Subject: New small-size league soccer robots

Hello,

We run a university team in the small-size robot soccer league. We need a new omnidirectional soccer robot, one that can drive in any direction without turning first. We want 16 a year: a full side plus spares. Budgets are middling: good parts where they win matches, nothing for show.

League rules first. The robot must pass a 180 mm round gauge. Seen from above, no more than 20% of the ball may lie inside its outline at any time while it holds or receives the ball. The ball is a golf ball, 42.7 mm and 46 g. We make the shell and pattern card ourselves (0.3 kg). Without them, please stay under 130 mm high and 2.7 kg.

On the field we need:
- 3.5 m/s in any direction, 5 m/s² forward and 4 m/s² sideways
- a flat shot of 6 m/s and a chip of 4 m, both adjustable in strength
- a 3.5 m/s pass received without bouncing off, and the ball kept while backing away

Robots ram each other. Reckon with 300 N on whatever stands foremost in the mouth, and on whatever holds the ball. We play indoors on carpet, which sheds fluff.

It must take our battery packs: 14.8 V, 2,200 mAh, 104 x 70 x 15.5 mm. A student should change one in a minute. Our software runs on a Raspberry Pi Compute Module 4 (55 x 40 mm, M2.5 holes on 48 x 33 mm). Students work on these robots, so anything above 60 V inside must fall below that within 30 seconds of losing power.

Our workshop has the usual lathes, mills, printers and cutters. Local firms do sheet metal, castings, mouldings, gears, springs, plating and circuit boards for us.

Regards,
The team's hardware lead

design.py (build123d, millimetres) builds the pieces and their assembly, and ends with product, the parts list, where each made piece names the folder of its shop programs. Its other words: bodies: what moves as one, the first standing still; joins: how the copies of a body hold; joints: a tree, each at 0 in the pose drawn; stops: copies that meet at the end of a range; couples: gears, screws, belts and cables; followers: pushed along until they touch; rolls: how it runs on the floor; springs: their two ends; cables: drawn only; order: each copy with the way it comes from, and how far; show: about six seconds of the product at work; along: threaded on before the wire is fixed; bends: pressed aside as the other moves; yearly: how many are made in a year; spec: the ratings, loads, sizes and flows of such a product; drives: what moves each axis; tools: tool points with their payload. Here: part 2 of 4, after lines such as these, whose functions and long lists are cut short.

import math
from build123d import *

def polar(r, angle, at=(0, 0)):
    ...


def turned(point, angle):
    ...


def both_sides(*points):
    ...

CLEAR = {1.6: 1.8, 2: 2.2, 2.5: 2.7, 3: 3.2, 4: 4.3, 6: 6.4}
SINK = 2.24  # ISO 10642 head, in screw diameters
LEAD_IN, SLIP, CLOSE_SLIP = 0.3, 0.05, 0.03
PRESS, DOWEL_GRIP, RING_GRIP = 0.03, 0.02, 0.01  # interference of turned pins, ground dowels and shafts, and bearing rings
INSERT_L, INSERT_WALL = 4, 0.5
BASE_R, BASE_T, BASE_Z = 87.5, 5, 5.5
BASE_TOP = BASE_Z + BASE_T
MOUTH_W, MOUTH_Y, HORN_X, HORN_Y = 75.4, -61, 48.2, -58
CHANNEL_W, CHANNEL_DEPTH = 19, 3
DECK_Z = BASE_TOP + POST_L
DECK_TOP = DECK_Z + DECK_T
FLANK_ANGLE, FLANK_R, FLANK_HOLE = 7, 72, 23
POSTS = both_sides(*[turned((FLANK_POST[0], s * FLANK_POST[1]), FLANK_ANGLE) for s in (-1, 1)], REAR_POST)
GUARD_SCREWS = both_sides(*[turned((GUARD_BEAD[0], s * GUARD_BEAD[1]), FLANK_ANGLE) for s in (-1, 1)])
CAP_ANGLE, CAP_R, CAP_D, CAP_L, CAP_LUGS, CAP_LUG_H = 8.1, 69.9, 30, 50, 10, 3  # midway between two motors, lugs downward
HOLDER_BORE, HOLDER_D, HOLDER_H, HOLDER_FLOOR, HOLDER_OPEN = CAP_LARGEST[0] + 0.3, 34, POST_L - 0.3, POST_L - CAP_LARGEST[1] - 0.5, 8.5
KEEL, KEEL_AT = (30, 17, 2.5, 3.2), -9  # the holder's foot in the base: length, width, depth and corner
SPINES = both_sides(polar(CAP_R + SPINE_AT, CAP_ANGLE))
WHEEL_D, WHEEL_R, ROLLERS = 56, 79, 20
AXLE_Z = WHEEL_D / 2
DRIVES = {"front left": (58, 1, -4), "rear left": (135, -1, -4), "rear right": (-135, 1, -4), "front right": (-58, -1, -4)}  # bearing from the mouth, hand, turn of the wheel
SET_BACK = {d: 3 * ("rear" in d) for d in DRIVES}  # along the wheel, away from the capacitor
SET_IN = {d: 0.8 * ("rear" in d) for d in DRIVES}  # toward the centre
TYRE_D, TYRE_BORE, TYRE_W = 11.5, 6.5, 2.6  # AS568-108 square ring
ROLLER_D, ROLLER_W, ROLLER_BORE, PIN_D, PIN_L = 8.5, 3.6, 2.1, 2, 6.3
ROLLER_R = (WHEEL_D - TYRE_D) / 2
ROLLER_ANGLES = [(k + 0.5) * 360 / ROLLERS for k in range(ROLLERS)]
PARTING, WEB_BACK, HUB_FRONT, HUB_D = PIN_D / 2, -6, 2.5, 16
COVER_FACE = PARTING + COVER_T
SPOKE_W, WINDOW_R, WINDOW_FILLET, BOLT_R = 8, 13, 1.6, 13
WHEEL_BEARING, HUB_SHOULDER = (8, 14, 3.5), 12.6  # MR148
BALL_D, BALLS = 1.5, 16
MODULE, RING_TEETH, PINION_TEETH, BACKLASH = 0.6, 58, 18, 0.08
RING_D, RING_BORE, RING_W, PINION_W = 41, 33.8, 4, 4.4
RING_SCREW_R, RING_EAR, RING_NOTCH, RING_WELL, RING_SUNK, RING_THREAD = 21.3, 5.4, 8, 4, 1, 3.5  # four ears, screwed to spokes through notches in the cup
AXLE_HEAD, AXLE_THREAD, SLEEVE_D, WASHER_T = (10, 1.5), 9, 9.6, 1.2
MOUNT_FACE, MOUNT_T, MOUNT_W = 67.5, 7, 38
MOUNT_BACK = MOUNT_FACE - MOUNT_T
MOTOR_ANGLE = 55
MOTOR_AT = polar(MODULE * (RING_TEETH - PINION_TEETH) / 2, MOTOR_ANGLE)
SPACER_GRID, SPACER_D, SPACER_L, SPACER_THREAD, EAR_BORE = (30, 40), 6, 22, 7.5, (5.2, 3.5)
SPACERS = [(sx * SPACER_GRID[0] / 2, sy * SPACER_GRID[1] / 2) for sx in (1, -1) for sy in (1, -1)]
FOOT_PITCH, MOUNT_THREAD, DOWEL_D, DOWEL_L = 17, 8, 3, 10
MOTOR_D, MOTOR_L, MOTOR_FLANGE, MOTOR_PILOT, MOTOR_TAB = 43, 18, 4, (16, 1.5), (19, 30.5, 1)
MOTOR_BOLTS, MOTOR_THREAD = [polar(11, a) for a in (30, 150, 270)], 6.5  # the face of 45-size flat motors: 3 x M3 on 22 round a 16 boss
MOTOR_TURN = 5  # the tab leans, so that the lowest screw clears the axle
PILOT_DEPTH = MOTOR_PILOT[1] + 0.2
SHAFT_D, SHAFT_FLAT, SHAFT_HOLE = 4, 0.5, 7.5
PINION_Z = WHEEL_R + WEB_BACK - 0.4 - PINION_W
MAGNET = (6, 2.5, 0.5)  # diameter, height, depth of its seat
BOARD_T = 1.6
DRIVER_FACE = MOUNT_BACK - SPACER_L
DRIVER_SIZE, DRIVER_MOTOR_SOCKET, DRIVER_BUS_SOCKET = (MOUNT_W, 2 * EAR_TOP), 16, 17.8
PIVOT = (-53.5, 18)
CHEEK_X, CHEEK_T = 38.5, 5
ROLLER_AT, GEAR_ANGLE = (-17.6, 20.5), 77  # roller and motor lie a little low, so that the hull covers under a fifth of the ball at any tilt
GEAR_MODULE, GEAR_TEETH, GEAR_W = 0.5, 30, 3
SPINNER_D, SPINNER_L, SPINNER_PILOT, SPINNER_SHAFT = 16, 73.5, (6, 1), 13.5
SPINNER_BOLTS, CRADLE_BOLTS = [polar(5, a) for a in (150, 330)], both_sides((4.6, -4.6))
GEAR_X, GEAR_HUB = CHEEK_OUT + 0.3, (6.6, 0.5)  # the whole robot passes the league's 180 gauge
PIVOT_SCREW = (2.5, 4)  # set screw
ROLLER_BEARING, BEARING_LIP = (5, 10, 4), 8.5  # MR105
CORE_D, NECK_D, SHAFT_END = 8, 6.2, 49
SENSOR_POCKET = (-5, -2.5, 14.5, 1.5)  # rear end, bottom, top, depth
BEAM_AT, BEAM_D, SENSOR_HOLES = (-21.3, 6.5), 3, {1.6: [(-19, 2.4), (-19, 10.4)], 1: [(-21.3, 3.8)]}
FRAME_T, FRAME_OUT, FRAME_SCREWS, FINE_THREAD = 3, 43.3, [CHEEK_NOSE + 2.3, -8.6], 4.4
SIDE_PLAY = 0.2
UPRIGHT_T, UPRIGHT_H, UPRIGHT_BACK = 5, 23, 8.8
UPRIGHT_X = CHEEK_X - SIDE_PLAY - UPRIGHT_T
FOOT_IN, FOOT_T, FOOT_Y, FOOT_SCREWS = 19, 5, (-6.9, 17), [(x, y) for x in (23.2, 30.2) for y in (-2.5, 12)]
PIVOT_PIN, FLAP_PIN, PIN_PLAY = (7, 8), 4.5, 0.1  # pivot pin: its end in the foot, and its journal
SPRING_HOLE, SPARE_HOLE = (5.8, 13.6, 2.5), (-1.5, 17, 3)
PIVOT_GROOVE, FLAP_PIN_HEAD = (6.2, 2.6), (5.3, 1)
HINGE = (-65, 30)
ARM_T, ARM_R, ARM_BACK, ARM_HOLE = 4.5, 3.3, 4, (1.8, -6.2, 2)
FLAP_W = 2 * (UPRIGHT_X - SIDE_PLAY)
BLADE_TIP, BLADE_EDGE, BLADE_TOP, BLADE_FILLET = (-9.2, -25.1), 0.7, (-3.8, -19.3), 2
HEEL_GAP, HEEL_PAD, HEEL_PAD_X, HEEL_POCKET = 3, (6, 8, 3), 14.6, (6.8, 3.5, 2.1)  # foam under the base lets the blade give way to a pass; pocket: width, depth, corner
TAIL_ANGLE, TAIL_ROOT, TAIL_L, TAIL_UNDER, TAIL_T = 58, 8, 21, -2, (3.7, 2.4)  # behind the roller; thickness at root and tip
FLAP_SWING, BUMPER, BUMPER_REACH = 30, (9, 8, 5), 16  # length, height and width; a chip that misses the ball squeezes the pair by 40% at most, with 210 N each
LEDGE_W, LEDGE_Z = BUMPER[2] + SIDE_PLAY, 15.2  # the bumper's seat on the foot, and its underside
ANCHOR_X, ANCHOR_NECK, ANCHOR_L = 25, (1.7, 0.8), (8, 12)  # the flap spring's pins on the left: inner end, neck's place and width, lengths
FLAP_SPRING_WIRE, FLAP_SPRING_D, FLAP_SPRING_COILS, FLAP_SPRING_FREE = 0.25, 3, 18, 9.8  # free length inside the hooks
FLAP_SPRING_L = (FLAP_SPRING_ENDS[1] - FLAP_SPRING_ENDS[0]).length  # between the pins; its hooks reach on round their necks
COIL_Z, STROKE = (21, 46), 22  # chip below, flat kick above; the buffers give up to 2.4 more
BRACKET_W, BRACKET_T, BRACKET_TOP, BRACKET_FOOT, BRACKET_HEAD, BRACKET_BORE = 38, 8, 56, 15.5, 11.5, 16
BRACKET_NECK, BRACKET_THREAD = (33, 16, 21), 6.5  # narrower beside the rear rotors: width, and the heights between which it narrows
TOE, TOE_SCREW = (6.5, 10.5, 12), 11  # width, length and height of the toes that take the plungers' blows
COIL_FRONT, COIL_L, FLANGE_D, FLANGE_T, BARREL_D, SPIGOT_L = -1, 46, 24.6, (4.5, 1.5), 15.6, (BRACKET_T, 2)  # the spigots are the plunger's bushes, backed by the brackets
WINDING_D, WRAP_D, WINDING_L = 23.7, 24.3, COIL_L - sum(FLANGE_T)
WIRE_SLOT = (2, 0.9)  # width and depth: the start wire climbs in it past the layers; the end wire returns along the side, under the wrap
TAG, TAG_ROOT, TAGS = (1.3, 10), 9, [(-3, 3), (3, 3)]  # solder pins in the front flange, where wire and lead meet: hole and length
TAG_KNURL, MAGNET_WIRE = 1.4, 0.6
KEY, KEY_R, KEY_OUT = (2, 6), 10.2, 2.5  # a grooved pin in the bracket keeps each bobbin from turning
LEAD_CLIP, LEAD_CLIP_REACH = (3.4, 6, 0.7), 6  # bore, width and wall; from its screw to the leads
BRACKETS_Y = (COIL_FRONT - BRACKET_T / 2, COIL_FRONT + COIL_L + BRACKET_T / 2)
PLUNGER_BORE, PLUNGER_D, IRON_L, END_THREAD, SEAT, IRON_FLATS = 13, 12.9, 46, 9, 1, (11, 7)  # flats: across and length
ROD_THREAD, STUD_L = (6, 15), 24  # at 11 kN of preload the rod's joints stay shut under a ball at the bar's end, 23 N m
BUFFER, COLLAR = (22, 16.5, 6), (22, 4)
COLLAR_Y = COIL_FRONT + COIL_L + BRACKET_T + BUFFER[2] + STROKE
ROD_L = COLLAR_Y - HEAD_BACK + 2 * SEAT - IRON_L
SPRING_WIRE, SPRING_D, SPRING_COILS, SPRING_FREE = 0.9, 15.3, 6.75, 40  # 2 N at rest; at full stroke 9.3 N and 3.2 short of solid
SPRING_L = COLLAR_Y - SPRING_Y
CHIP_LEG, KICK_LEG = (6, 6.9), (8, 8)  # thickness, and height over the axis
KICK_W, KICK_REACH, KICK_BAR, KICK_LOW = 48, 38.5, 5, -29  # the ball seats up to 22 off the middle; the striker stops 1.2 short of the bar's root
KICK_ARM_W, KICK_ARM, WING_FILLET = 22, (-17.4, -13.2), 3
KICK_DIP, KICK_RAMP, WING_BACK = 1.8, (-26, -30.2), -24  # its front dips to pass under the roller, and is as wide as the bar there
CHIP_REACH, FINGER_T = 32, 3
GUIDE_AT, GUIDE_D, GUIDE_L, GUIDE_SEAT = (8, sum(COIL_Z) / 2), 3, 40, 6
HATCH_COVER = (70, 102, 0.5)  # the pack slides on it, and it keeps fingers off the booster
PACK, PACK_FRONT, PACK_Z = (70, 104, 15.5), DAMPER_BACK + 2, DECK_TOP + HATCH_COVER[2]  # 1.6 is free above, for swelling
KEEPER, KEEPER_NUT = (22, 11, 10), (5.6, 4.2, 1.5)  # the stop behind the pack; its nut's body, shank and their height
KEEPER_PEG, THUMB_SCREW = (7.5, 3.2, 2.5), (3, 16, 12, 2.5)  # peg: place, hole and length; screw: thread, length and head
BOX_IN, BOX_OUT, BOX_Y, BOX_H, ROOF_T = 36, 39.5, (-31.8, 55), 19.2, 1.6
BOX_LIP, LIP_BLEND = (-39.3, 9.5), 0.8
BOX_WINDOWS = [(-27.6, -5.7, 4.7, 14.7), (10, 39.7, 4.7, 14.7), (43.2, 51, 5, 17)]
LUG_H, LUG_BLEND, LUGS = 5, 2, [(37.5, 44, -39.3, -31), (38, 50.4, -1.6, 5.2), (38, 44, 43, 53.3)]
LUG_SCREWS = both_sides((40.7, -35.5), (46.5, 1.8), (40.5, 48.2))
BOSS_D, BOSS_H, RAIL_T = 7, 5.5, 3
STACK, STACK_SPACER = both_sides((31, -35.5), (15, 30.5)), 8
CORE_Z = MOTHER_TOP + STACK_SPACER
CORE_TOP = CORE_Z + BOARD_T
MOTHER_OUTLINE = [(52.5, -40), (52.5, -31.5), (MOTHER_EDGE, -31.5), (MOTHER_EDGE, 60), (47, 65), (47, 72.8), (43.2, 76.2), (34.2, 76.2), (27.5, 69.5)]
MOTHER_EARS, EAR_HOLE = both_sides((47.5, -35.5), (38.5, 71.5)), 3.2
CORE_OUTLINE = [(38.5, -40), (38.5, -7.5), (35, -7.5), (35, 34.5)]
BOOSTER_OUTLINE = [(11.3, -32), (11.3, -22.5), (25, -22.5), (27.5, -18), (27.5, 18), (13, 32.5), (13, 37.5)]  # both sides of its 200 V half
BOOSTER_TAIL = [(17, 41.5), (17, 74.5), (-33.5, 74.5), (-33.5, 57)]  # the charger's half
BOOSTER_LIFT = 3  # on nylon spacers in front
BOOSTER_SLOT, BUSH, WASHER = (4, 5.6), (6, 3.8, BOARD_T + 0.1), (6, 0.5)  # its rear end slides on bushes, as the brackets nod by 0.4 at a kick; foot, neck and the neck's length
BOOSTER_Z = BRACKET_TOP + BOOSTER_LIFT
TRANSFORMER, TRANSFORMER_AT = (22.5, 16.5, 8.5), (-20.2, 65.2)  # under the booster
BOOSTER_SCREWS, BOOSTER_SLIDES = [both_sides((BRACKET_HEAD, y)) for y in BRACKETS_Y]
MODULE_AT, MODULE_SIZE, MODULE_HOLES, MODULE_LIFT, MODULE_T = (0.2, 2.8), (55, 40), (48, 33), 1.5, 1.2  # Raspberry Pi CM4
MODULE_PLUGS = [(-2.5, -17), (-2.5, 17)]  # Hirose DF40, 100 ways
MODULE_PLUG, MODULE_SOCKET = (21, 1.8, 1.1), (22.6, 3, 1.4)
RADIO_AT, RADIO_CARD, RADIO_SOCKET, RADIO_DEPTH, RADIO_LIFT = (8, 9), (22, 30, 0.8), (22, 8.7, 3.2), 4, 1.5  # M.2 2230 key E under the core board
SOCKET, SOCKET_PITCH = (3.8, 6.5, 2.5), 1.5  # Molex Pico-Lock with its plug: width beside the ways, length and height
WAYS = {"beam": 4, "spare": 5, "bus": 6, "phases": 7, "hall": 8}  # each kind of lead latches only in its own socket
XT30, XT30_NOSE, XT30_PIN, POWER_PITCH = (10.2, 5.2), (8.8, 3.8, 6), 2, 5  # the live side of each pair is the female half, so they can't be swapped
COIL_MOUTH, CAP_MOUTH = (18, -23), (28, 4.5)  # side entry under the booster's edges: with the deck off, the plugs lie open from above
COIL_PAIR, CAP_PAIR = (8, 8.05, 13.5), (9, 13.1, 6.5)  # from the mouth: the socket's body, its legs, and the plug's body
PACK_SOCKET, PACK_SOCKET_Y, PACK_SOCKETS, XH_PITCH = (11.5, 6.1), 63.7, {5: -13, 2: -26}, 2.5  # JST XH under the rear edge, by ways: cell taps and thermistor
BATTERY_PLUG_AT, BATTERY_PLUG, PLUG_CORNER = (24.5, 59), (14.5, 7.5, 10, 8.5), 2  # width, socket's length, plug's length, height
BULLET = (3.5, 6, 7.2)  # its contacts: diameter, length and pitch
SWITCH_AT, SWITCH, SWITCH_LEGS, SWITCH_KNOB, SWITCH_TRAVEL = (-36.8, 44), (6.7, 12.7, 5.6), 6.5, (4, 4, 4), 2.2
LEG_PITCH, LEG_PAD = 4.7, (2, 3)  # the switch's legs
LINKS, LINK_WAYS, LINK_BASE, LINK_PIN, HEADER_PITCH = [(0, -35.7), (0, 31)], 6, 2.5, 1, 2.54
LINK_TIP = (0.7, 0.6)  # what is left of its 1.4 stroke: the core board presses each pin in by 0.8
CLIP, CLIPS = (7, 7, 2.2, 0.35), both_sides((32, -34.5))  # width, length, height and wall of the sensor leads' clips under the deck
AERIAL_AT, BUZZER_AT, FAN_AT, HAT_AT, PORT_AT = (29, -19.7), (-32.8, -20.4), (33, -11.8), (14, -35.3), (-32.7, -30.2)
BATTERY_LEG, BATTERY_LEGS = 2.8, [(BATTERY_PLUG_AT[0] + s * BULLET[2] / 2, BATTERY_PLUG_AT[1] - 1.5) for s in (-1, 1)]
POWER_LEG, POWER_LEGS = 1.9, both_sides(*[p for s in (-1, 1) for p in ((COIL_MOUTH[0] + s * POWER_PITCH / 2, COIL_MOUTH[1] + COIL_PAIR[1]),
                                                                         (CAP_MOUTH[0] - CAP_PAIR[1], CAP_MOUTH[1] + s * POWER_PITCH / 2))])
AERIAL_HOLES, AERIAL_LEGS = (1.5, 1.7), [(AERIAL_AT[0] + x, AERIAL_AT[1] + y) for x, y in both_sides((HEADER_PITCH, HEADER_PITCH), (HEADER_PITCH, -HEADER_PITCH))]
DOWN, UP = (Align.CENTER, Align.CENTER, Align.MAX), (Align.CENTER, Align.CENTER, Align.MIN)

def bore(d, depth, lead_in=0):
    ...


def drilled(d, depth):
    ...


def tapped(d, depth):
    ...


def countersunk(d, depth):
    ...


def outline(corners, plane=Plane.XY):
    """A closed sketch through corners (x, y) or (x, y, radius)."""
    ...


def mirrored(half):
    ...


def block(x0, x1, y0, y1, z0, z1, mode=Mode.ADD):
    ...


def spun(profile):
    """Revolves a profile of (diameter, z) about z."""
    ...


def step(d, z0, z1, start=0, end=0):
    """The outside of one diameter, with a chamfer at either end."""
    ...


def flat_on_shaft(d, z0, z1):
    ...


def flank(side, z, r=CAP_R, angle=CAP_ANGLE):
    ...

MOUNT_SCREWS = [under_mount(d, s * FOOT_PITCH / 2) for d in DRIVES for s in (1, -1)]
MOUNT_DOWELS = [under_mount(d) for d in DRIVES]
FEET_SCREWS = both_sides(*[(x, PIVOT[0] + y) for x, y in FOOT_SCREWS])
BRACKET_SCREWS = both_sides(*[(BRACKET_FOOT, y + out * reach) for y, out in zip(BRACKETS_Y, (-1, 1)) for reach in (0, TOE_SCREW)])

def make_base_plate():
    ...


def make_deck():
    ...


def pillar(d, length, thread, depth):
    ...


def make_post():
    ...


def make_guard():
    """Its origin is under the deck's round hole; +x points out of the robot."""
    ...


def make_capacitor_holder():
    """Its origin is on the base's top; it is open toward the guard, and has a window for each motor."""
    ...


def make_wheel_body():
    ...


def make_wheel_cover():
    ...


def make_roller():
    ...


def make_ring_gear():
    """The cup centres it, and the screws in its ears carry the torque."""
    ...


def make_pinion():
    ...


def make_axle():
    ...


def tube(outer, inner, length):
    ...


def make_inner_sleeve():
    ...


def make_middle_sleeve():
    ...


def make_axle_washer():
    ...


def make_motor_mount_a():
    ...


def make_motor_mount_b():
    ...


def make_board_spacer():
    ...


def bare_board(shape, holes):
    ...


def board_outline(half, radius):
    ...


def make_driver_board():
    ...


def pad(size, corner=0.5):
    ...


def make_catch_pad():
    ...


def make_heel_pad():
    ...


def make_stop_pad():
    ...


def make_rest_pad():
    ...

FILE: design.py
# Pivot feet and chip flap
def pivot_foot(hand):
    """Its origin is on the base under the pivot, at the upright's inner face."""
    y, z = HINGE[0] - PIVOT[0], HINGE[1] - BASE_TOP
    nose = UPRIGHT_H - z
    seat = [turned((BUMPER_REACH + s * (BUMPER[0] / 2 + SIDE_PLAY), TAIL_UNDER - BUMPER[1]), TAIL_ANGLE - FLAP_SWING) for s in (-1, 1)]
    low, high = [(y + dy, z + dz) for dy, dz in seat]
    ear = (high[0], high[1] - 2)
    corners = [(FOOT_Y[0], 0), (UPRIGHT_BACK, 0), (UPRIGHT_BACK, LEDGE_Z, 4.2), ear, (ear[0], UPRIGHT_H, 2), (y - nose, UPRIGHT_H, nose), (y - nose, z - 3, 6)]
    outside = lambda *p: Pos(UPRIGHT_T, *p) * Rot(0, 90, 0)
    with BuildPart() as part:
        extrude(outline(corners, Plane.YZ), UPRIGHT_T, dir=(1, 0, 0))
        block(FOOT_IN - UPRIGHT_X, 0, *FOOT_Y, 0, FOOT_T)
        extrude(outline([(low[0], LEDGE_Z), (UPRIGHT_BACK, LEDGE_Z), ear, high, low], Plane.YZ), LEDGE_W, dir=(-1, 0, 0))
        with Locations(outside(0, PIVOT[1] - BASE_TOP)):
            bore(PIVOT_PIN[0], UPRIGHT_T + 0.6, LEAD_IN)
            drilled(PIVOT_PIN[0] - 0.2, UPRIGHT_T + 1.2)
        with Locations(Pos(UPRIGHT_T / 2, 0) * Rot(180, 0, 0)):
            bore(PIVOT_SCREW[0], PIVOT[1] - BASE_TOP)
        with Locations(outside(y, z)):
            bore(FLAP_PIN, UPRIGHT_T)
            bore(FLAP_PIN_HEAD[0] + 0.2, FLAP_PIN_HEAD[1])
        for *at, d in (SPRING_HOLE, SPARE_HOLE):
            with Locations(outside(*at)):
                bore(d, UPRIGHT_T)
        with Locations(*[(sx - UPRIGHT_X, sy, FOOT_T) for sx, sy in FOOT_SCREWS]):
            bore(3, FOOT_T)
        if hand < 0:
            mirror(about=Plane.YZ, mode=Mode.REPLACE)
    return part.part


def make_left_pivot_foot():
    return pivot_foot(1)


def make_right_pivot_foot():
    return pivot_foot(-1)


def pivot_pin_profile():
    """A slip fit in the foot below z = 0, where the set screw enters its groove; the journal lies above."""
    end, (root, width) = PIVOT_PIN[0] - CLOSE_SLIP, PIVOT_GROOVE
    near, far = (width - UPRIGHT_T) / 2, -(width + UPRIGHT_T) / 2
    return [*step(end, 0.1 - UPRIGHT_T, far, LEAD_IN), *step(root, far, near), *step(end, near, 0), *step(PIVOT_PIN[1] - PIN_PLAY, 0, CHEEK_T + SIDE_PLAY, 0, LEAD_IN)]


def flap_pin_profile():
    """Pressed into the loose foot below z = 0, up to its head; the journal lies above."""
    under = FLAP_PIN_HEAD[1] - UPRIGHT_T
    return [*step(FLAP_PIN_HEAD[0], 0.1 - UPRIGHT_T, under), *step(FLAP_PIN + DOWEL_GRIP, under, -0.5), *step(FLAP_PIN - PIN_PLAY, 0, ARM_T + SIDE_PLAY, 0, LEAD_IN)]


def shoulder_pin(profile):
    with BuildPart() as part:
        spun([(0, profile[0][1]), *profile, (0, profile[-1][1])])
    return part.part


def make_pivot_pin():
    return shoulder_pin(pivot_pin_profile())


def make_flap_pin():
    return shoulder_pin(flap_pin_profile())


def make_flap_spring():
    return tube(FLAP_SPRING_D, FLAP_SPRING_D - 2 * FLAP_SPRING_WIRE, FLAP_SPRING_L)


def make_flap_bumper():
    return pad(BUMPER)


def make_chip_flap():
    """Its origin is in the middle of its hinge line."""
    heel, tail = MOUTH_Y - HEEL_GAP - HINGE[0], lambda along, up=0: turned((along, TAIL_UNDER + up), TAIL_ANGLE)
    armpit = tail(0)[1] + (ARM_BACK - tail(0)[0]) * math.tan(math.radians(TAIL_ANGLE))
    corners = [BLADE_TIP, (heel, BLADE_TIP[1]), (heel, BLADE_TOP[1], 6.2), (ARM_BACK, BLADE_TOP[1] + 7, 5), (ARM_BACK, armpit, 6.2), (*tail(TAIL_L), 0.5),
               (*tail(TAIL_L, TAIL_T[1]), 1), (*tail(TAIL_ROOT, TAIL_T[0]), 6.2), (-ARM_R, ARM_R / 2, ARM_R), (-ARM_R, -10), (*BLADE_TOP, 6.2), (BLADE_TIP[0], BLADE_TIP[1] + BLADE_EDGE)]
    gap = mirrored([(FLAP_W / 2 - ARM_T, BLADE_TOP[1], BLADE_FILLET), (FLAP_W / 2 - ARM_T, 2 * TAIL_L)])
    with BuildPart() as part:
        extrude(outline(corners, Plane.YZ), FLAP_W / 2, both=True)
        extrude(outline(gap, Plane.XZ), 2 * TAIL_L, both=True, mode=Mode.SUBTRACT)
        with Locations(*[Pos(s * FLAP_W / 2, 0, 0) * Rot(0, s * 90, 0) for s in (1, -1)]):
            bore(FLAP_PIN, ARM_T, 0.2)
        with Locations(*[Pos(s * FLAP_W / 2, *ARM_HOLE[:2]) * Rot(0, s * 90, 0) for s in (1, -1)]):
            bore(ARM_HOLE[2], ARM_T)
    return part.part


# Kicker
def make_coil_bracket():
    """Its origin is on the base's top; its tongue lies in the channel, and its toes point away from the coils."""
    top, tongue = BRACKET_TOP - BASE_TOP, (CHANNEL_W - 2 * SLIP) / 2
    front = lambda x, z: Pos(x, -BRACKET_T / 2, z - BASE_TOP) * Rot(90, 0, 0)
    neck, wide, narrow = BRACKET_NECK
    half = [(tongue, 0.5 - CHANNEL_DEPTH), (tongue, 0), (BRACKET_W / 2, 0), (BRACKET_W / 2, wide, 2), (neck / 2, narrow, 4.2), (neck / 2, top, 2)]
    with BuildPart() as part:
        extrude(outline(mirrored(half), Plane.XZ), BRACKET_T / 2, both=True)
        with Locations(*both_sides(((BRACKET_W - TOE[0]) / 2, -(BRACKET_T + TOE[1]) / 2, 0))):
            Box(*TOE, align=UP)
        with Locations(*[front(0, z) for z in COIL_Z]):
            bore(BRACKET_BORE, BRACKET_T, LEAD_IN)
        with Locations(*[front(0, z) * Pos(0, 0, -BRACKET_T) * OVER for z in COIL_Z]):
            bore(BRACKET_BORE, BRACKET_T, LEAD_IN)
        with Locations(front(*GUIDE_AT)):
            bore(GUIDE_D + 0.2, BRACKET_T, LEAD_IN)
        with Locations(*[Pos(p) * Rot(180, 0, 0) for p in both_sides((BRACKET_FOOT, 0), (BRACKET_FOOT, -TOE_SCREW))]):
            tapped(3, MOUNT_THREAD)
        with Locations(*both_sides((BRACKET_HEAD, 0, top))):
            tapped(2.5, BRACKET_THREAD)
        with Locations(*[Pos(s * neck / 2, 0, COIL_Z[1] - LEAD_CLIP_REACH - BASE_TOP) * SIDES[s] for s in SIDES]):
            tapped(2.5, BRACKET_THREAD)
        with Locations(*[front(-s * KEY_R, z) * Pos(0, 0, -BRACKET_T) * OVER for s, z in zip(SIDES, COIL_Z)]):
            drilled(KEY[0], KEY[1] - KEY_OUT)
    return part.part


def bobbin_profile():
    spigot, start, end = BRACKET_BORE - SLIP, FLANGE_T[0], COIL_L - FLANGE_T[1]
    return [*step(spigot, -SPIGOT_L[0], 0), *step(FLANGE_D, 0, start), *step(BARREL_D, start, end),
            *step(FLANGE_D, end, COIL_L), *step(spigot, COIL_L, COIL_L + SPIGOT_L[1], 0, LEAD_IN)]


def make_bobbin():
    """The thick front flange has the terminals and the start wire's slot at +x, and the key's hole opposite."""
    (slot, deep), rim = WIRE_SLOT, FLANGE_D / 2
    with BuildPart() as part:
        spun([(PLUNGER_BORE, -SPIGOT_L[0]), *bobbin_profile(), (PLUNGER_BORE, COIL_L + SPIGOT_L[1])])
        with Locations(Pos(rim, 0, FLANGE_T[0] - deep + slot / 2) * TO_LEFT):
            bore(slot, rim - BARREL_D / 2)
        with Locations(*[Pos(rim, *p) * TO_LEFT for p in TAGS]):
            drilled(TAG[0], rim - TAG_ROOT)
        with Locations(Pos(-KEY_R, 0) * OVER):
            drilled(KEY[0] + 0.1, KEY_OUT + 0.5)
    return part.part


def make_plunger():
    with BuildPart() as part:
        spun([(0, 0), *step(PLUNGER_D, 0, IRON_L, LEAD_IN, LEAD_IN), (0, IRON_L)])
        with Locations(Rot(180, 0, 0)):
            tapped(*ROD_THREAD)
        with Locations((0, 0, IRON_L)):
            tapped(4, END_THREAD)
        for side in (1, -1):
            block(side * IRON_FLATS[0] / 2, side * PLUNGER_D, -PLUNGER_D, PLUNGER_D, IRON_L - IRON_FLATS[1], IRON_L, Mode.SUBTRACT)
    return part.part


def make_push_rod():
    return pillar(PLUNGER_D, ROD_L, *ROD_THREAD)


def make_collar():
    with BuildPart() as part:
        spun([(0, 0), *step(COLLAR[0], 0, COLLAR[1], 0, LEAD_IN), (0, COLLAR[1])])
        with Locations((0, 0, COLLAR[1])):
            countersunk(4, COLLAR[1])
        with Locations(Rot(180, 0, 0)):
            bore(PLUNGER_BORE, SEAT)
    return part.part


def make_buffer():
    return tube(*BUFFER)


def slide_bush_profile():
    foot, neck, length = BUSH
    return [*step(foot, 0, BOOSTER_LIFT), *step(neck, BOOSTER_LIFT, BOOSTER_LIFT + length)]


def make_slide_bush():
    """The screw clamps its neck, which stands a tenth over the board."""
    with BuildPart() as part:
        spun([(CLEAR[2.5], 0), *slide_bush_profile(), (CLEAR[2.5], BOOSTER_LIFT + BUSH[2])])
    return part.part


def make_return_spring():
    return tube(SPRING_D, SPRING_D - 2 * SPRING_WIRE, SPRING_L)


def make_kick_head():
    """Its origin is on the upper plunger's axis; the arm reaches under the roller to a bar at the ball's middle."""
    (under, over), (leg, top), bar = KICK_ARM, KICK_LEG, KICK_BAR - KICK_REACH
    dip = [(KICK_RAMP[0], over, 4), (KICK_RAMP[1], over - KICK_DIP, 7), (-KICK_REACH, over - KICK_DIP, 2)]
    corners = [(0, top, 1), (-leg, top, 1), (-leg, over, 7), *dip, (-KICK_REACH, KICK_LOW, 1), (bar, KICK_LOW, 1), (bar, under, 4.2), (0, under, 1)]
    with BuildPart() as part:
        extrude(outline(corners, Plane.YZ), KICK_W / 2, both=True)
        for side in (1, -1):
            beside = [(side * KICK_ARM_W / 2, WING_BACK, WING_FILLET), (side * KICK_W, WING_BACK), (side * KICK_W, 1), (side * KICK_ARM_W / 2, 1)]
            extrude(outline(beside), -KICK_LOW, both=True, mode=Mode.SUBTRACT)
        with Locations(Rot(-90, 0, 0)):
            bore(PLUNGER_BORE, SEAT)
            bore(CLEAR[6], leg)
        with Locations(Pos(GUIDE_AT[0], 0, GUIDE_AT[1] - COIL_Z[1]) * Rot(-90, 0, 0)):
            bore(GUIDE_D - DOWEL_GRIP, GUIDE_SEAT + 0.4)
            drilled(GUIDE_D - 0.2, GUIDE_SEAT + 1)
    return part.part


def make_chip_striker():
    """Its origin is on the lower plunger's axis; the finger runs in the base's channel, which keeps it upright."""
    under, (leg, top) = BASE_TOP - CHANNEL_DEPTH + SIDE_PLAY - COIL_Z[0], CHIP_LEG
    corners = [(0, top), (-leg, top), (-leg, under + FINGER_T, 3.2), (-CHIP_REACH, under + FINGER_T, 1.2), (-CHIP_REACH, under, 1.2), (0, under, 1)]
    with BuildPart() as part:
        extrude(outline(corners, Plane.YZ), CHANNEL_W / 2 - SIDE_PLAY, both=True)
        with Locations(Rot(-90, 0, 0)):
            bore(PLUNGER_BORE, SEAT)
        with Locations(Pos(0, -leg, 0) * Rot(90, 0, 0)):
            countersunk(6, leg)
    return part.part


# Battery box and boards
def make_battery_box():
    front, lip = BOX_LIP
    with BuildPart() as part:
        block(-BOX_OUT, BOX_OUT, *BOX_Y, 0, BOX_H)
        block(-BOX_IN, BOX_IN, front, BOX_Y[0], BOX_H - lip, BOX_H)
        fillet(part.edges().filter_by(Axis.Y).group_by(Axis.Z)[-1], 1.4)
        fillet(part.faces().sort_by(Axis.Y)[0].edges().sort_by(Axis.Z)[-1], LIP_BLEND)
        block(-BOX_IN, BOX_IN, PACK_FRONT, BOX_Y[1], 0, BOX_H - ROOF_T, Mode.SUBTRACT)
        with BuildSketch(Plane.YZ):
            for y0, y1, z0, z1 in BOX_WINDOWS:
                with Locations(((y0 + y1) / 2, (z0 + z1) / 2)):
                    RectangleRounded(y1 - y0, z1 - z0, 1.8)
        extrude(amount=BOX_OUT, both=True, mode=Mode.SUBTRACT)
        with BuildSketch():
            for x0, x1, y0, y1 in LUGS:
                with Locations(*both_sides(((x0 + x1) / 2, (y0 + y1) / 2))):
                    RectangleRounded(x1 - x0, y1 - y0, 1.2)
        extrude(amount=LUG_H)
        roots = [y for _, _, *ends in LUGS[1:] for y in ends][:-1]
        fillet([edge for edge in part.edges().filter_by(Axis.Z) if any((edge @ 0.5 - Vector(x, y, LUG_H / 2)).length < 0.01 for y in roots for x in (BOX_OUT, -BOX_OUT))], LUG_BLEND)
        with Locations(*[(*p, BOX_H - 1) for p in STACK]):
            Cylinder(BOSS_D / 2, BOSS_H + 1, align=UP)
        block(-BOX_IN - 2, BOX_IN + 2, BOX_Y[1] - RAIL_T, BOX_Y[1], BOX_H, BOX_H + BOSS_H)
        with Locations(*[(*p, BOX_H + BOSS_H) for p in STACK]):
            bore(2.5 + 2 * INSERT_WALL, BOSS_H + 0.5)
        with Locations(*[Pos(*p) * Rot(180, 0, 0) for p in LUG_SCREWS]):
            bore(2.5 + 2 * INSERT_WALL, INSERT_L)
            bore(2.7, LUG_H)
    return part.part


def make_hatch_cover():
    return pad(HATCH_COVER)


def make_battery_keeper():
    with BuildPart() as part:
        with BuildSketch():
            RectangleRounded(*KEEPER[:2], 2)
        extrude(amount=KEEPER[2])
        with Locations((0, 0, KEEPER[2])):
            bore(CLEAR[3] + SIDE_PLAY, KEEPER[2])
        with Locations((KEEPER_PEG[0], 0)):
            Cylinder(KEEPER_PEG[1] / 2 - 0.15, KEEPER_PEG[2], align=DOWN)
    return part.part


def make_switch_stand():
    """A comb between the switch's legs; it takes a finger's push off their pads."""
    w = SWITCH[0]
    with BuildPart() as part:
        Box(w, 2 * LEG_PITCH - LEG_PAD[0] - 2 * SIDE_PLAY, SWITCH_LEGS, align=UP)
        block(-LEG_PAD[1] / 2 - SIDE_PLAY, w, -LEG_PAD[0] / 2 - SIDE_PLAY, LEG_PAD[0] / 2 + SIDE_PLAY, 0, SWITCH_LEGS, Mode.SUBTRACT)
    return part.part


def make_mother_board():
    return bare_board(board_outline(MOTHER_OUTLINE, 2), [(CLEAR[2.5], STACK), (EAR_HOLE, MOTHER_EARS), (BATTERY_LEG, BATTERY_LEGS)])

def make_core_board():
    return bare_board(board_outline(CORE_OUTLINE, 1.5), [(CLEAR[2.5], STACK), (AERIAL_HOLES[0], [AERIAL_AT]), (AERIAL_HOLES[1], AERIAL_LEGS)])


def make_booster_board():
    sides = mirrored(BOOSTER_OUTLINE)
    corners = [*sides[:len(BOOSTER_OUTLINE)], *BOOSTER_TAIL, *sides[len(BOOSTER_OUTLINE):]]
    with BuildSketch() as plan:
        add(outline([(*p, 1.5) for p in corners]))
        with Locations(*BOOSTER_SLIDES):
            SlotOverall(*BOOSTER_SLOT[::-1], rotation=90, mode=Mode.SUBTRACT)
    return bare_board(plan.sketch, [(CLEAR[2.5], BOOSTER_SCREWS), (POWER_LEG, POWER_LEGS)])


# Bought parts
def shank(d, length):
    return [(0, -length), (0.8 * d, -length), (d, 0.1 * d - length)]


def hex_key(across, top, depth):
    with BuildSketch(Plane.XY.offset(top)) as sketch:
        RegularPolygon(across / 2, 6, major_radius=False)
    extrude(sketch.sketch, -depth, mode=Mode.SUBTRACT)


def countersunk_screw(d, length):
    with BuildPart() as part:
        spun([*shank(d, length), (d, (1 - SINK) * d / 2), (SINK * d, 0), (0, 0)])
        hex_key(0.62 * d, 0, 0.45 * d)
    return part.part


def cap_screw(d, length, head):
    with BuildPart() as part:
        spun([*shank(d, length), (d, 0), *step(head, 0, d, 0, 0.2), (0, d)])
        hex_key(0.8 * d, d, d / 2)
    return part.part


def domed_screw(d, length, head, height, cross=False):
    with BuildPart() as part:
        spun([*shank(d, length), (d, 0), (head, 0), (head, height, (0.55 if cross else 0.8) * height), (0, height)])
        if cross:
            with Locations((0, 0, height)), PolarLocations(0, 2, 0, 180):
                Box(0.45 * head, 0.11 * head, height, mode=Mode.SUBTRACT)
        else:
            hex_key(0.6 * d, height, 0.7 * height)
    return part.part


def set_screw(d, length):
    with BuildPart() as part:
        spun([*shank(d, length), (d, 0), (0, 0)])
        hex_key(0.45 * d, 0, 1.5)
    return part.part


def make_rod_stud():
    d = ROD_THREAD[0]
    with BuildPart() as part:
        spun([*shank(d, STUD_L), (d, 0), (0, 0)])
    return part.part


def make_thumb_screw():
    d, length, head, height = THUMB_SCREW
    with BuildPart() as part:
        spun([*shank(d, length), (d, 0), *step(head, 0, height, 0.2, 0.2), (0, height)])
        with PolarLocations(head / 2, 30):
            Box(0.6, 0.6, height, rotation=(0, 0, 45), align=UP, mode=Mode.SUBTRACT)
    return part.part


def grooved_pin(d, length):
    """Its neck is near z = 0; the three ridges on its far half are drawn as a plain oversize"""
    at, width = ANCHOR_NECK
    with BuildPart() as part:
        spun([(0, 0), *step(d, 0, at - width / 2, 0.2), *step(d / 2, at - width / 2, at + width / 2), *step(d, at + width / 2, length / 2),
              *step(d + PRESS, length / 2 + 0.5, length, 0, 0.2), (0, length)])
    return part.part


def dowel(d, length):
    with BuildPart() as part:
        spun([(0, 0), *step(d, 0, length, d / 10, d / 10), (0, length)])
    return part.part


def heat_insert(d):
    with BuildPart() as part:
        Cylinder(d / 2 + INSERT_WALL, INSERT_L, align=DOWN)
        bore(d, INSERT_L)
    return part.part


def make_keeper_nut():
    body, neck, height = KEEPER_NUT
    with BuildPart() as part:
        spun([(3, -height), *step(body, -height, 0), *step(neck + 0.1, 0, height), (3, height)])  # the knurl that bites into the deck is drawn plain
    return part.part


def make_tyre():
    with BuildPart() as part:
        spun([(TYRE_BORE, -TYRE_W / 2), (TYRE_D, -TYRE_W / 2, 0.5), (TYRE_D, TYRE_W / 2, 0.5), (TYRE_BORE, TYRE_W / 2)])
    return part.part


def make_open_race():
    """The inner ring of a wheel bearing, with its balls."""
    d, outer, width = WHEEL_BEARING
    with BuildPart() as part:
        add(tube(SLEEVE_D, d, width))
        with Locations((0, 0, width - 1)), PolarLocations((d + outer) / 4, BALLS):
            Sphere(BALL_D / 2)
    return part.part


def make_wheel_stator():
    w, reach, t = MOTOR_TAB
    with BuildPart() as part:
        with BuildSketch(Plane.XY.offset(-MOTOR_FLANGE)):
            Circle(reach)
            Rectangle(w, 2 * reach, align=(Align.CENTER, Align.MIN), mode=Mode.INTERSECT)
            Circle(MOTOR_D / 2)
        extrude(amount=-t)
        Cylinder(MOTOR_D / 2, MOTOR_FLANGE, align=DOWN)
        Cylinder(MOTOR_D / 2 - 3.5, MOTOR_L - 2, align=DOWN)
        Cylinder(MOTOR_PILOT[0] / 2 - 0.01, MOTOR_PILOT[1], align=UP)
        Cylinder((SHAFT_D + SLIP) / 2, 2 * MOTOR_L, mode=Mode.SUBTRACT)
        with Locations(*MOTOR_BOLTS):
            bore(3, MOTOR_THREAD)
    return part.part


def make_wheel_rotor():
    tip, rim = PINION_Z + PINION_W - MOUNT_BACK, -MOTOR_FLANGE - MOTOR_TAB[2] - 0.5
    with BuildPart() as part:
        spun([(0, -MOTOR_L), *step(MOTOR_D - 1, -MOTOR_L, rim, 1), (MOTOR_D - 6, rim), (MOTOR_D - 6, 1.5 - MOTOR_L), *step(SHAFT_D, 1.5 - MOTOR_L, tip, 0, LEAD_IN), (0, tip)])
        flat_on_shaft(SHAFT_D, tip - PINION_W, tip)
        with Locations(Pos(0, 0, -MOTOR_L) * Rot(180, 0, 0)):
            bore(MAGNET[0] + SLIP, MAGNET[2])
    return part.part


def disc(d, height):
    with BuildPart() as part:
        Cylinder(d / 2, height, align=UP)
    return part.part


def make_dribbler_stator():
    with BuildPart() as part:
        spun([(0, -SPINNER_L), *step(SPINNER_D, -SPINNER_L, 0, LEAD_IN, LEAD_IN), *step(SPINNER_PILOT[0] - 0.02, 0, SPINNER_PILOT[1]), (0, SPINNER_PILOT[1])])
        with Locations((0, 0, SPINNER_PILOT[1])):
            bore(SHAFT_D + SLIP, SPINNER_L / 2)
        with Locations(*SPINNER_BOLTS):
            bore(1.6, FINE_THREAD)
    return part.part


def make_dribbler_rotor():
    back = SPINNER_PILOT[1] - SPINNER_L / 2 + SLIP
    with BuildPart() as part:
        spun([(0, back), *step(SHAFT_D - CLOSE_SLIP, back, SPINNER_SHAFT, 0, LEAD_IN), (0, SPINNER_SHAFT)])
        flat_on_shaft(SHAFT_D - CLOSE_SLIP, GEAR_X - CHEEK_X, SPINNER_SHAFT)
    return part.part


def make_capacitor():
    with BuildPart() as part:
        spun([(0, 0), (CAP_D, 0, 1), (CAP_D, CAP_L, 1), (0, CAP_L)])
        with GridLocations(0, CAP_LUGS, 1, 2):
            Box(0.8, 2.5, CAP_LUG_H, align=DOWN)
    return part.part


def cushion(x, y, z, radius):
    with BuildPart() as part:
        Box(x, y, z, align=UP)
        fillet(part.edges(), radius)
    return part.part


def make_battery_pack():
    """Two stacks of two cells side by side, in one sleeve."""
    (w, length, h), edge = PACK, 1.5
    with BuildPart() as part:
        with Locations(*both_sides((w / 4 + 0.1, 0))):
            add(cushion(w / 2 - 0.2, length, h, edge))
        block(-edge, edge, edge - length / 2, length / 2 - edge, edge, h - edge)
    return part.part


def power_half(length, male):
    """Half an XT30 pair; its body lies below z = 0, where the two meet. The contacts grip by their spring."""
    *nose, reach = XT30_NOSE
    with BuildPart() as part:
        Box(*XT30, length, align=DOWN)
        fillet(part.edges().filter_by(Axis.Z), 0.6)
        if male:
            Box(nose[0] + 0.1, nose[1] + 0.1, reach + 0.1, align=DOWN, mode=Mode.SUBTRACT)
            with Locations((0, 0, -0.5)), GridLocations(POWER_PITCH, 0, 2, 1):
                Cylinder(XT30_PIN / 2, reach, align=DOWN)
        else:
            Box(*nose, reach, align=UP)
            with Locations((0, 0, reach)), GridLocations(POWER_PITCH, 0, 2, 1):
                bore(XT30_PIN - PRESS, reach, LEAD_IN)
    return part.part


def make_lead_clip():
    """Its origin is under its screw; the leads pass along y."""
    hole, w, t = LEAD_CLIP
    with BuildPart() as part:
        block(-w / 2, LEAD_CLIP_REACH, -w / 2, w / 2, 0, 2 * t)
        with Locations(Pos(LEAD_CLIP_REACH, 0, hole / 2 + t) * Rot(90, 0, 0)):
            Cylinder(hole / 2 + t, w)
            Cylinder(hole / 2, w, mode=Mode.SUBTRACT)
        with Locations((0, 0, 2 * t)):
            bore(CLEAR[2.5], 2 * t)
    return part.part


def make_transformer():
    """Its core lies across the former; the pins are at the two ends."""
    length, w, h = TRANSFORMER
    with BuildPart() as part:
        Box(length, w - 1.5, 2, align=UP)
        with Locations((0, 0, 2)):
            Box(15, w, h - 3.5, align=UP)
            Box(10, 10.5, h - 2, align=UP)
    return part.part


def make_cable_clip():
    """Stuck on at z = 0; its tongue is bent over the wires."""
    w, length, h, t = CLIP
    with BuildPart() as part:
        Box(w, length, t, align=DOWN)
        Box(w, length / 2, h, align=DOWN)
        block(t - w / 2, w, -length, length, -t, t - h, Mode.SUBTRACT)
    return part.part


def pack_socket(ways):
    """Side entry, with its plug."""
    return cushion(XH_PITCH * (ways + 1), *PACK_SOCKET, 0.3)


def socket_size(kind):
    return SOCKET[0] + SOCKET_PITCH * WAYS[kind], *SOCKET[1:]


def wire_socket(kind):
    """Side entry, with its latched plug; the lead leaves along +y."""
    w, length, h = socket_size(kind)
    with BuildPart() as part:
        Box(w, length, h, align=UP)
        with Locations(*both_sides((w / 2, length / 2, 0))):
            Box(2, 3, h, align=UP, mode=Mode.SUBTRACT)
    return part.part


def open_socket(w, length, h, ways, pitch):
    """An empty side-entry socket with its mouth toward -y."""
    with BuildPart() as part:
        Box(w, length, h, align=UP)
        block(1 - w / 2, w / 2 - 1, -length / 2, length / 2 - 1.5, 0.6, h - 0.6, Mode.SUBTRACT)
        with Locations((0, 0.5, h / 2)), GridLocations(pitch, 0, ways, 1):
            Box(0.3, length - 2, 0.6)
    return part.part


def female_header(ways, rows, height):
    with BuildPart() as part:
        Box(HEADER_PITCH * ways + 0.5, HEADER_PITCH * rows, height, align=UP)
        with Locations((0, 0, height)), GridLocations(HEADER_PITCH, HEADER_PITCH, ways, rows):
            Box(1, 1, height - 2, align=DOWN, mode=Mode.SUBTRACT)
    return part.part


def make_board_link():
    with BuildPart() as part:
        Box(LINK_WAYS * HEADER_PITCH, HEADER_PITCH, LINK_BASE, align=UP)
        with Locations((0, 0, LINK_BASE)), GridLocations(HEADER_PITCH, 0, LINK_WAYS, 1):
            bore(LINK_PIN, LINK_BASE)
    return part.part


def make_link_pin():
    tip, out = LINK_TIP
    with BuildPart() as part:
        spun([(0, 0), *step(LINK_PIN, 0, STACK_SPACER - out), *step(tip, STACK_SPACER - out, STACK_SPACER, 0, 0.15), (0, STACK_SPACER)])
    return part.part


def battery_connector(male):
    """Its origin is at the mating face; the contacts grip by their spring."""
    (w, socket_l, plug_l, h), (d, length, pitch) = BATTERY_PLUG, BULLET
    with BuildPart() as part:
        extrude(outline(mirrored([(w / 2, 0, 0.6), (w / 2, -socket_l if male else plug_l, PLUG_CORNER)])), h, dir=(0, 0, 1))
        fillet(part.edges().group_by(Axis.Z)[-1], 0.4)
        with Locations(Pos(0, 0, h / 2) * Rot(90, 0, 0)), GridLocations(pitch, 0, 2, 1):
            if male:
                Cylinder(d / 2, length, align=DOWN)
            else:
                bore(d - PRESS, length + 0.5, LEAD_IN)
    return part.part


def make_module_socket():
    length, width, depth = MODULE_PLUG
    with BuildPart() as part:
        Box(*MODULE_SOCKET, align=UP)
        with Locations((0, 0, MODULE_LIFT)):
            Box(length - PRESS, width - PRESS, depth, align=DOWN, mode=Mode.SUBTRACT)
    return part.part


def corner_socket(ways):
    """Upright, 2 mm pitch; the wider one has slits between its ways."""
    w = 2 * ways + 2
    with BuildPart() as part:
        Box(w, 4.5, STACK_SPACER - 0.5, align=UP)
        block(0.6 - w / 2, w / 2 - 0.6, -1.6, 1.6, 2, STACK_SPACER, Mode.SUBTRACT)
        with GridLocations(2, 0, ways, 1):
            Box(0.5, 0.5, 6, align=UP)
        if ways > 2:
            with Locations((0, -2.25)), GridLocations(2.4, 0, ways - 1, 1):
                Box(0.7, 0.8, 2.6, align=UP, mode=Mode.SUBTRACT)
    return part.part


def make_fan_header():
    with BuildPart() as part:
        Box(10.2, 5, 3, align=UP)
        block(-5.1, -0.5, -2.5, -1.5, 0, 8)
        with GridLocations(HEADER_PITCH, 0, 4, 1):
            Box(0.64, 0.64, 11, align=UP)
    return part.part


def make_aerial_socket():
    with BuildPart() as part:
        Box(6.4, 6.4, 1.7, align=UP)  # SMA jack, 1/4-36
        thread = [(6.3 if k % 2 else 5.6, 3.1 + 0.35 * k) for k in range(15)]
        spun([(0, 1.7), *step(5.4, 1.7, 3), *thread, (5.4, 9.3), (4.6, 9.3), (4.6, 7.4), (0, 7.4)])
    return part.part


def make_buzzer():
    with BuildPart() as part:
        spun([(0, 0), *step(5.4, 0, 5), *step(6, 5.3, 8.5, 0, 0.3), *step(5, 8.5, 9.5, 0, 0.3), (1.5, 9.5), (1.5, 8), (0, 8)])
    return part.part


def make_switch_body():
    w, length, h = SWITCH
    with BuildPart() as part:
        with Locations((0, 0, SWITCH_LEGS)):
            Box(w, length, h, align=UP)
        with Locations((0, 0, SWITCH_LEGS + 0.9)), GridLocations(w, length / 2, 2, 2):
            Sphere(0.45)  # the case's crimps
        with GridLocations(0, LEG_PITCH, 1, 3):
            Box(1.3, 0.8, SWITCH_LEGS, align=UP)
        with Locations((0, 0, SWITCH_LEGS + h)):
            Box(SWITCH_KNOB[0] + 0.1, SWITCH_KNOB[1] + SWITCH_TRAVEL, 2, align=DOWN, mode=Mode.SUBTRACT)
    return part.part


def make_switch_knob():
    with BuildPart() as part:
        Box(*SWITCH_KNOB[:2], SWITCH_KNOB[2] + 2, align=UP)
    return part.part


def make_module_board():
    with BuildPart() as part:
        with BuildSketch(Plane.XY.offset(MODULE_LIFT)):
            RectangleRounded(*MODULE_SIZE, 3)
            with GridLocations(*MODULE_HOLES, 2, 2):
                Circle(1.35, mode=Mode.SUBTRACT)
        extrude(amount=MODULE_T)
        with Locations(*[(*p, MODULE_LIFT) for p in MODULE_PLUGS]):
            Box(*MODULE_PLUG, align=DOWN)
    return part.part


def make_radio_socket():
    """Its origin is at the card's edge; the card lies along -y."""
    w, length, h = RADIO_SOCKET
    with BuildPart() as part:
        block(-w / 2, w / 2, -RADIO_DEPTH, length - RADIO_DEPTH, 0, h)
        block(1 - w / 2, w / 2 - 1, -RADIO_DEPTH, 0, RADIO_LIFT, RADIO_LIFT + RADIO_CARD[2] - PRESS, Mode.SUBTRACT)
    return part.part


def make_radio_card():
    w, length, t = RADIO_CARD
    with BuildPart() as part:
        extrude(outline(mirrored([(w / 2, -length), (w / 2, -RADIO_DEPTH), (w / 2 - 1.1, -RADIO_DEPTH), (w / 2 - 1.1, 0)])), t, dir=(0, 0, 1))
        block(1 - w / 2, w / 2 - 1, 6 - length, -RADIO_DEPTH - 2, t, t + 1.3)
        with Locations((0, -length, t)):
            bore(3.5, t)
    return part.part


def make_processor():
    with BuildPart() as part:
        Box(15, 15, 1.4, align=UP)
        Box(12, 12, 2.3, align=UP)
        chamfer(part.edges().group_by(Axis.Z)[-1], 0.6)
    return part.part


def chip(x, y):
    with BuildPart() as part:
        Box(x, y, 1, align=UP)
    return part.part


# Places
def unit(drive, out=0):
    """On a wheel's axis; z points outward, y up."""
    return Rot(0, 0, DRIVES[drive][0]) * Pos(-DRIVES[drive][1] * SET_BACK[drive], SET_IN[drive] - out, AXLE_Z) * Rot(90, 0, 0)


def motor(drive, out):
    return unit(drive, out) * Pos(DRIVES[drive][1] * MOTOR_AT[0], MOTOR_AT[1])


def motor_face(drive, out):
    return motor(drive, out) * Rot(0, 0, DRIVES[drive][1] * MOTOR_TURN)


def rotor(drive, out):
    _, hand, turn = DRIVES[drive]
    line = 90 - hand * (90 - MOTOR_ANGLE)
    return motor(drive, out) * Rot(0, 0, line + (turn - line) * RING_TEETH / PINION_TEETH)


def wheel(drive, z=0):
    return unit(drive, WHEEL_R + z) * Rot(0, 0, DRIVES[drive][2])


def roller(drive, angle):
    return wheel(drive) * Rot(0, 0, angle) * Pos(ROLLER_R, 0) * Rot(90, 0, 0)


def dribbler(x, at=(0, 0)):
    return Pos(x, PIVOT[0] + at[0], PIVOT[1] + at[1])


def coil(z, y):
    """On a plunger's axis; z points to the rear."""
    return Pos(0, y, z) * Rot(-90, 0, 0)


def bobbin_place(side):
    """The chip coil's terminals are on the left, the kick coil's on the right."""
    return coil(COIL_Z[side < 0], COIL_FRONT) * Rot(0, 0, 90 - 90 * side)


def clip_place(side):
    return Pos(side * BRACKET_NECK[0] / 2, BRACKETS_Y[0], COIL_Z[1] - LEAD_CLIP_REACH) * SIDES[side] * Rot(0, 0, 90 + 90 * side)


def mouth_place(mouth, side, turn=0):
    """Under the booster; z points out of the socket."""
    return Pos(side * mouth[0], mouth[1], BOOSTER_Z - XT30[1] / 2) * Rot(0, 0, side * turn) * Rot(90, 0, 0)


OVER, TO_LEFT, TO_RIGHT = Rot(180, 0, 0), Rot(0, 90, 0), Rot(0, -90, 0)
ACROSS = Location(Plane.YZ)  # z to the left, x to the rear, y up
SIDES = {1: TO_LEFT, -1: TO_RIGHT}
ALL_ROLLERS = [(d, a) for d in DRIVES for a in ROLLER_ANGLES]
MOTOR_GEAR_TURN = TO_LEFT * Rot(0, 0, 2 * (GEAR_ANGLE + 90) + 180 + 180 / GEAR_TEETH)
ON_MODULE = Pos(*MODULE_AT, CORE_TOP + MODULE_LIFT + MODULE_T)
UNDER_CORE = Pos(*RADIO_AT, CORE_Z) * Rot(0, 180, 0)
FLAP = Pos(0, *HINGE)
BUMPER_PLACE = ACROSS * Rot(0, 0, TAIL_ANGLE - FLAP_SWING) * Pos(BUMPER_REACH, TAIL_UNDER - BUMPER[1] / 2, -BUMPER[2] / 2)
COIL_MOUTHS, CAP_MOUTHS = {s: mouth_place(COIL_MOUTH, s) for s in SIDES}, {s: mouth_place(CAP_MOUTH, s, 90) for s in SIDES}
IRON_Y, BUSH_TOP = COLLAR_Y + SEAT - IRON_L, BOOSTER_Z + BUSH[2]

if __name__ == "__main__":
    post, guard, holder, capacitor = make_post(), make_guard(), make_capacitor_holder(), make_capacitor()
    body, cover, ring, core, tyre = make_wheel_body(), make_wheel_cover(), make_ring_gear(), make_roller(), make_tyre()
    mount_a, mount_b, axle, spacer, driver = make_motor_mount_a(), make_motor_mount_b(), make_axle(), make_board_spacer(), make_driver_board()
    stator, bell, pinion, magnet = make_wheel_stator(), make_wheel_rotor(), make_pinion(), disc(*MAGNET[:2])
    inner_sleeve, middle_sleeve, washer = make_inner_sleeve(), make_middle_sleeve(), make_axle_washer()
    race, wheel_ring = make_open_race(), tube(WHEEL_BEARING[1], sum(WHEEL_BEARING[:2]) / 2 + BALL_D + 0.02, WHEEL_BEARING[2])
    roller_race, roller_ring = tube(NECK_D + 0.4, *ROLLER_BEARING[::2]), tube(ROLLER_BEARING[1], NECK_D + 0.44, ROLLER_BEARING[2])
    pivot_pin, flap_pin, bumper, rest_pad, stop_pad = make_pivot_pin(), make_flap_pin(), make_flap_bumper(), make_rest_pad(), make_stop_pad()
    catch_pad, heel_pad, slide_bush, booster_washer = make_catch_pad(), make_heel_pad(), make_slide_bush(), tube(WASHER[0], CLEAR[2.5], WASHER[1])
    bracket, bobbin, winding, wrap = make_coil_bracket(), make_bobbin(), tube(WINDING_D, BARREL_D, WINDING_L), tube(WRAP_D, WINDING_D, WINDING_L)
    tag, key, lead_clip, clip_screw = dowel(TAG_KNURL, TAG[1]), dowel(KEY[0] + PRESS, KEY[1]), make_lead_clip(), domed_screw(2.5, 6, 4.7, 1.4)
    coil_socket, coil_plug = power_half(COIL_PAIR[0], male=False), power_half(COIL_PAIR[2], male=True)
    cap_socket, cap_plug = power_half(CAP_PAIR[0], male=True), power_half(CAP_PAIR[2], male=False)
    plunger, rod, collar, buffer, spring = make_plunger(), make_push_rod(), make_collar(), make_buffer(), make_return_spring()
    socket, phase_socket, link, clip = wire_socket("bus"), wire_socket("phases"), make_board_link(), make_cable_clip()
    roller_pin, stud, mount_dowel = dowel(PIN_D, PIN_L), make_rod_stud(), dowel(DOWEL_D, DOWEL_L)
    sunk = {size: countersunk_screw(*size) for size in ((1.6, 6), (1.6, 8), (1.6, 10), (2, 10), (3, 6), (3, 10), (3, 12), (4, 10), (6, 16))}
    ear_screw, button, stack_screw = cap_screw(2.5, 10, 4.5), domed_screw(2.5, 8, 4.7, 1.4), domed_screw(2.5, 16, 4.7, 1.4)
    pivot_screw, booster_screw, booster_spacer = set_screw(*PIVOT_SCREW), domed_screw(2.5, 10, 4.7, 1.4), tube(5, 2.7, BOOSTER_LIFT)
    wheel_screw, axle_screw = domed_screw(3, 10, 5.6, 2.4, cross=True), domed_screw(4, 8, 8, 3.1, cross=True)
    insert, holder_insert, stack_spacer = heat_insert(2.5), heat_insert(3), tube(5, 2.7, STACK_SPACER)
    eye, link_pin, module_socket = disc(BEAM_D - SLIP, CHEEK_T - SENSOR_POCKET[3]), make_link_pin(), make_module_socket()
    bearing_seats = (WEB_BACK, HUB_FRONT - WHEEL_BEARING[2])
    assembly = Compound(children=[
        Pos(0, 0, BASE_Z) * make_base_plate(),  # Base plate-1
        Pos(0, 0, DECK_Z) * make_deck(),  # Deck-1
        *[Pos(*p, BASE_TOP) * post for p in POSTS],  # Post
        *[Pos(*p, BASE_Z) * OVER * sunk[3, 12] for p in POSTS + MOUNT_SCREWS + BRACKET_SCREWS],  # Base screw
        *[Pos(*p, DECK_TOP) * sunk[3, 12] for p in POSTS],  # Deck screw
        *[flank(s, BASE_TOP, FLANK_R, FLANK_ANGLE) * guard for s in SIDES],  # Guard
        *[Pos(*p, z) * turn * sunk[2, 10] for z, turn in ((BASE_Z, OVER), (DECK_TOP, Rot())) for p in GUARD_SCREWS],  # Guard screw
        *[flank(s, BASE_TOP) * holder for s in SIDES],  # Capacitor holder
        *[Pos(*p, BASE_TOP - KEEL[2]) * OVER * holder_insert for p in SPINES],  # Holder insert
        *[Pos(*p, BASE_Z) * OVER * sunk[3, 6] for p in SPINES],  # Holder screw
        *[Pos(*p, BASE_Z) * OVER * sunk[3, 10] for p in FEET_SCREWS],  # Foot screw
        *[flank(s, BASE_TOP + HOLDER_FLOOR) * capacitor for s in SIDES],  # Capacitor
        *[unit(d, MOUNT_BACK) * mount_a for d in DRIVES if DRIVES[d][1] > 0],  # Motor mount A
        *[unit(d, MOUNT_BACK) * mount_b for d in DRIVES if DRIVES[d][1] < 0],  # Motor mount B
        *[Pos(*p, BASE_Z) * mount_dowel for p in MOUNT_DOWELS],  # Mount dowel
        *[unit(d, MOUNT_BACK + PILOT_DEPTH) * axle for d in DRIVES],  # Axle
        *[motor_face(d, MOUNT_BACK) * stator for d in DRIVES],  # Wheel motor stator
        *[rotor(d, MOUNT_BACK) * bell for d in DRIVES],  # Wheel motor rotor
        *[motor_face(d, MOUNT_FACE) * Pos(p) * sunk[3, 12] for d in DRIVES for p in MOTOR_BOLTS],  # Motor screw
        *[rotor(d, PINION_Z) * pinion for d in DRIVES],  # Pinion
        *[rotor(d, MOUNT_BACK - MOTOR_L + MAGNET[2] - MAGNET[1]) * magnet for d in DRIVES],  # Encoder magnet
        *[motor(d, DRIVER_FACE) * Pos(p) * spacer for d in DRIVES for p in SPACERS],  # Board spacer
        *[motor(d, MOUNT_FACE - EAR_BORE[1]) * Pos(p) * ear_screw for d in DRIVES for p in SPACERS],  # Ear screw
        *[motor(d, DRIVER_FACE) * Rot(0, 180, 0) * driver for d in DRIVES],  # Driver board
        *[motor(d, DRIVER_FACE - BOARD_T) * Pos(p) * OVER * button for d in DRIVES for p in SPACERS],  # Driver screw
        *[motor(d, DRIVER_FACE) * Pos(0, DRIVER_MOTOR_SOCKET) * phase_socket for d in DRIVES],  # Motor socket
        *[motor(d, DRIVER_FACE - BOARD_T) * Pos(0, DRIVER_BUS_SOCKET) * Rot(0, 180, 0) * socket for d in DRIVES],  # Driver socket
        *[unit(d, MOUNT_FACE) * inner_sleeve for d in DRIVES],  # Inner sleeve
        *[wheel(d, WEB_BACK + WHEEL_BEARING[2]) * middle_sleeve for d in DRIVES],  # Middle sleeve
        *[wheel(d, z) * race for d in DRIVES for z in bearing_seats],  # Wheel bearing inner
        *[wheel(d, z) * wheel_ring for d in DRIVES for z in bearing_seats],  # Wheel bearing outer
        *[wheel(d, HUB_FRONT) * washer for d in DRIVES],  # Axle washer
        *[wheel(d, HUB_FRONT + WASHER_T) * axle_screw for d in DRIVES],  # Axle screw
        *[wheel(d) * body for d in DRIVES],  # Wheel body
        *[wheel(d, PARTING) * cover for d in DRIVES],  # Wheel cover
        *[wheel(d, COVER_FACE) * Pos(polar(BOLT_R, 90 * k)) * wheel_screw for d in DRIVES for k in range(4)],  # Wheel screw
        *[wheel(d, WEB_BACK - RING_W) * ring for d in DRIVES],  # Ring gear
        *[wheel(d, WEB_BACK - RING_W + RING_SUNK) * Pos(polar(RING_SCREW_R, 90 * k)) * OVER * sunk[1.6, 6] for d in DRIVES for k in range(4)],  # Ring screw
        *[roller(d, a) * core for d, a in ALL_ROLLERS],  # Roller
        *[roller(d, a) * tyre for d, a in ALL_ROLLERS],  # Tyre
        *[roller(d, a) * Pos(0, 0, -PIN_L / 2) * roller_pin for d, a in ALL_ROLLERS],  # Roller pin

        Pos(UPRIGHT_X, PIVOT[0], BASE_TOP) * make_left_pivot_foot(),  # Left pivot foot-1
        Pos(-UPRIGHT_X, PIVOT[0], BASE_TOP) * make_right_pivot_foot(),  # Right pivot foot-1
        *[dribbler(s * (UPRIGHT_X + UPRIGHT_T)) * SIDES[s] * pivot_pin for s in SIDES],  # Pivot pin
        *[dribbler(s * (UPRIGHT_X + UPRIGHT_T / 2), (0, -PIVOT_GROOVE[0] / 2 - PIVOT_SCREW[1])) * OVER * pivot_screw for s in SIDES],  # Pivot screw
        *[Pos(s * UPRIGHT_X, *HINGE) * SIDES[-s] * flap_pin for s in SIDES],  # Flap pin
        *[FLAP * Pos(s * (UPRIGHT_X - LEDGE_W + BUMPER[2] / 2), 0) * BUMPER_PLACE * bumper for s in SIDES],  # Flap bumper
        FLAP * make_chip_flap(),  # Chip flap-1
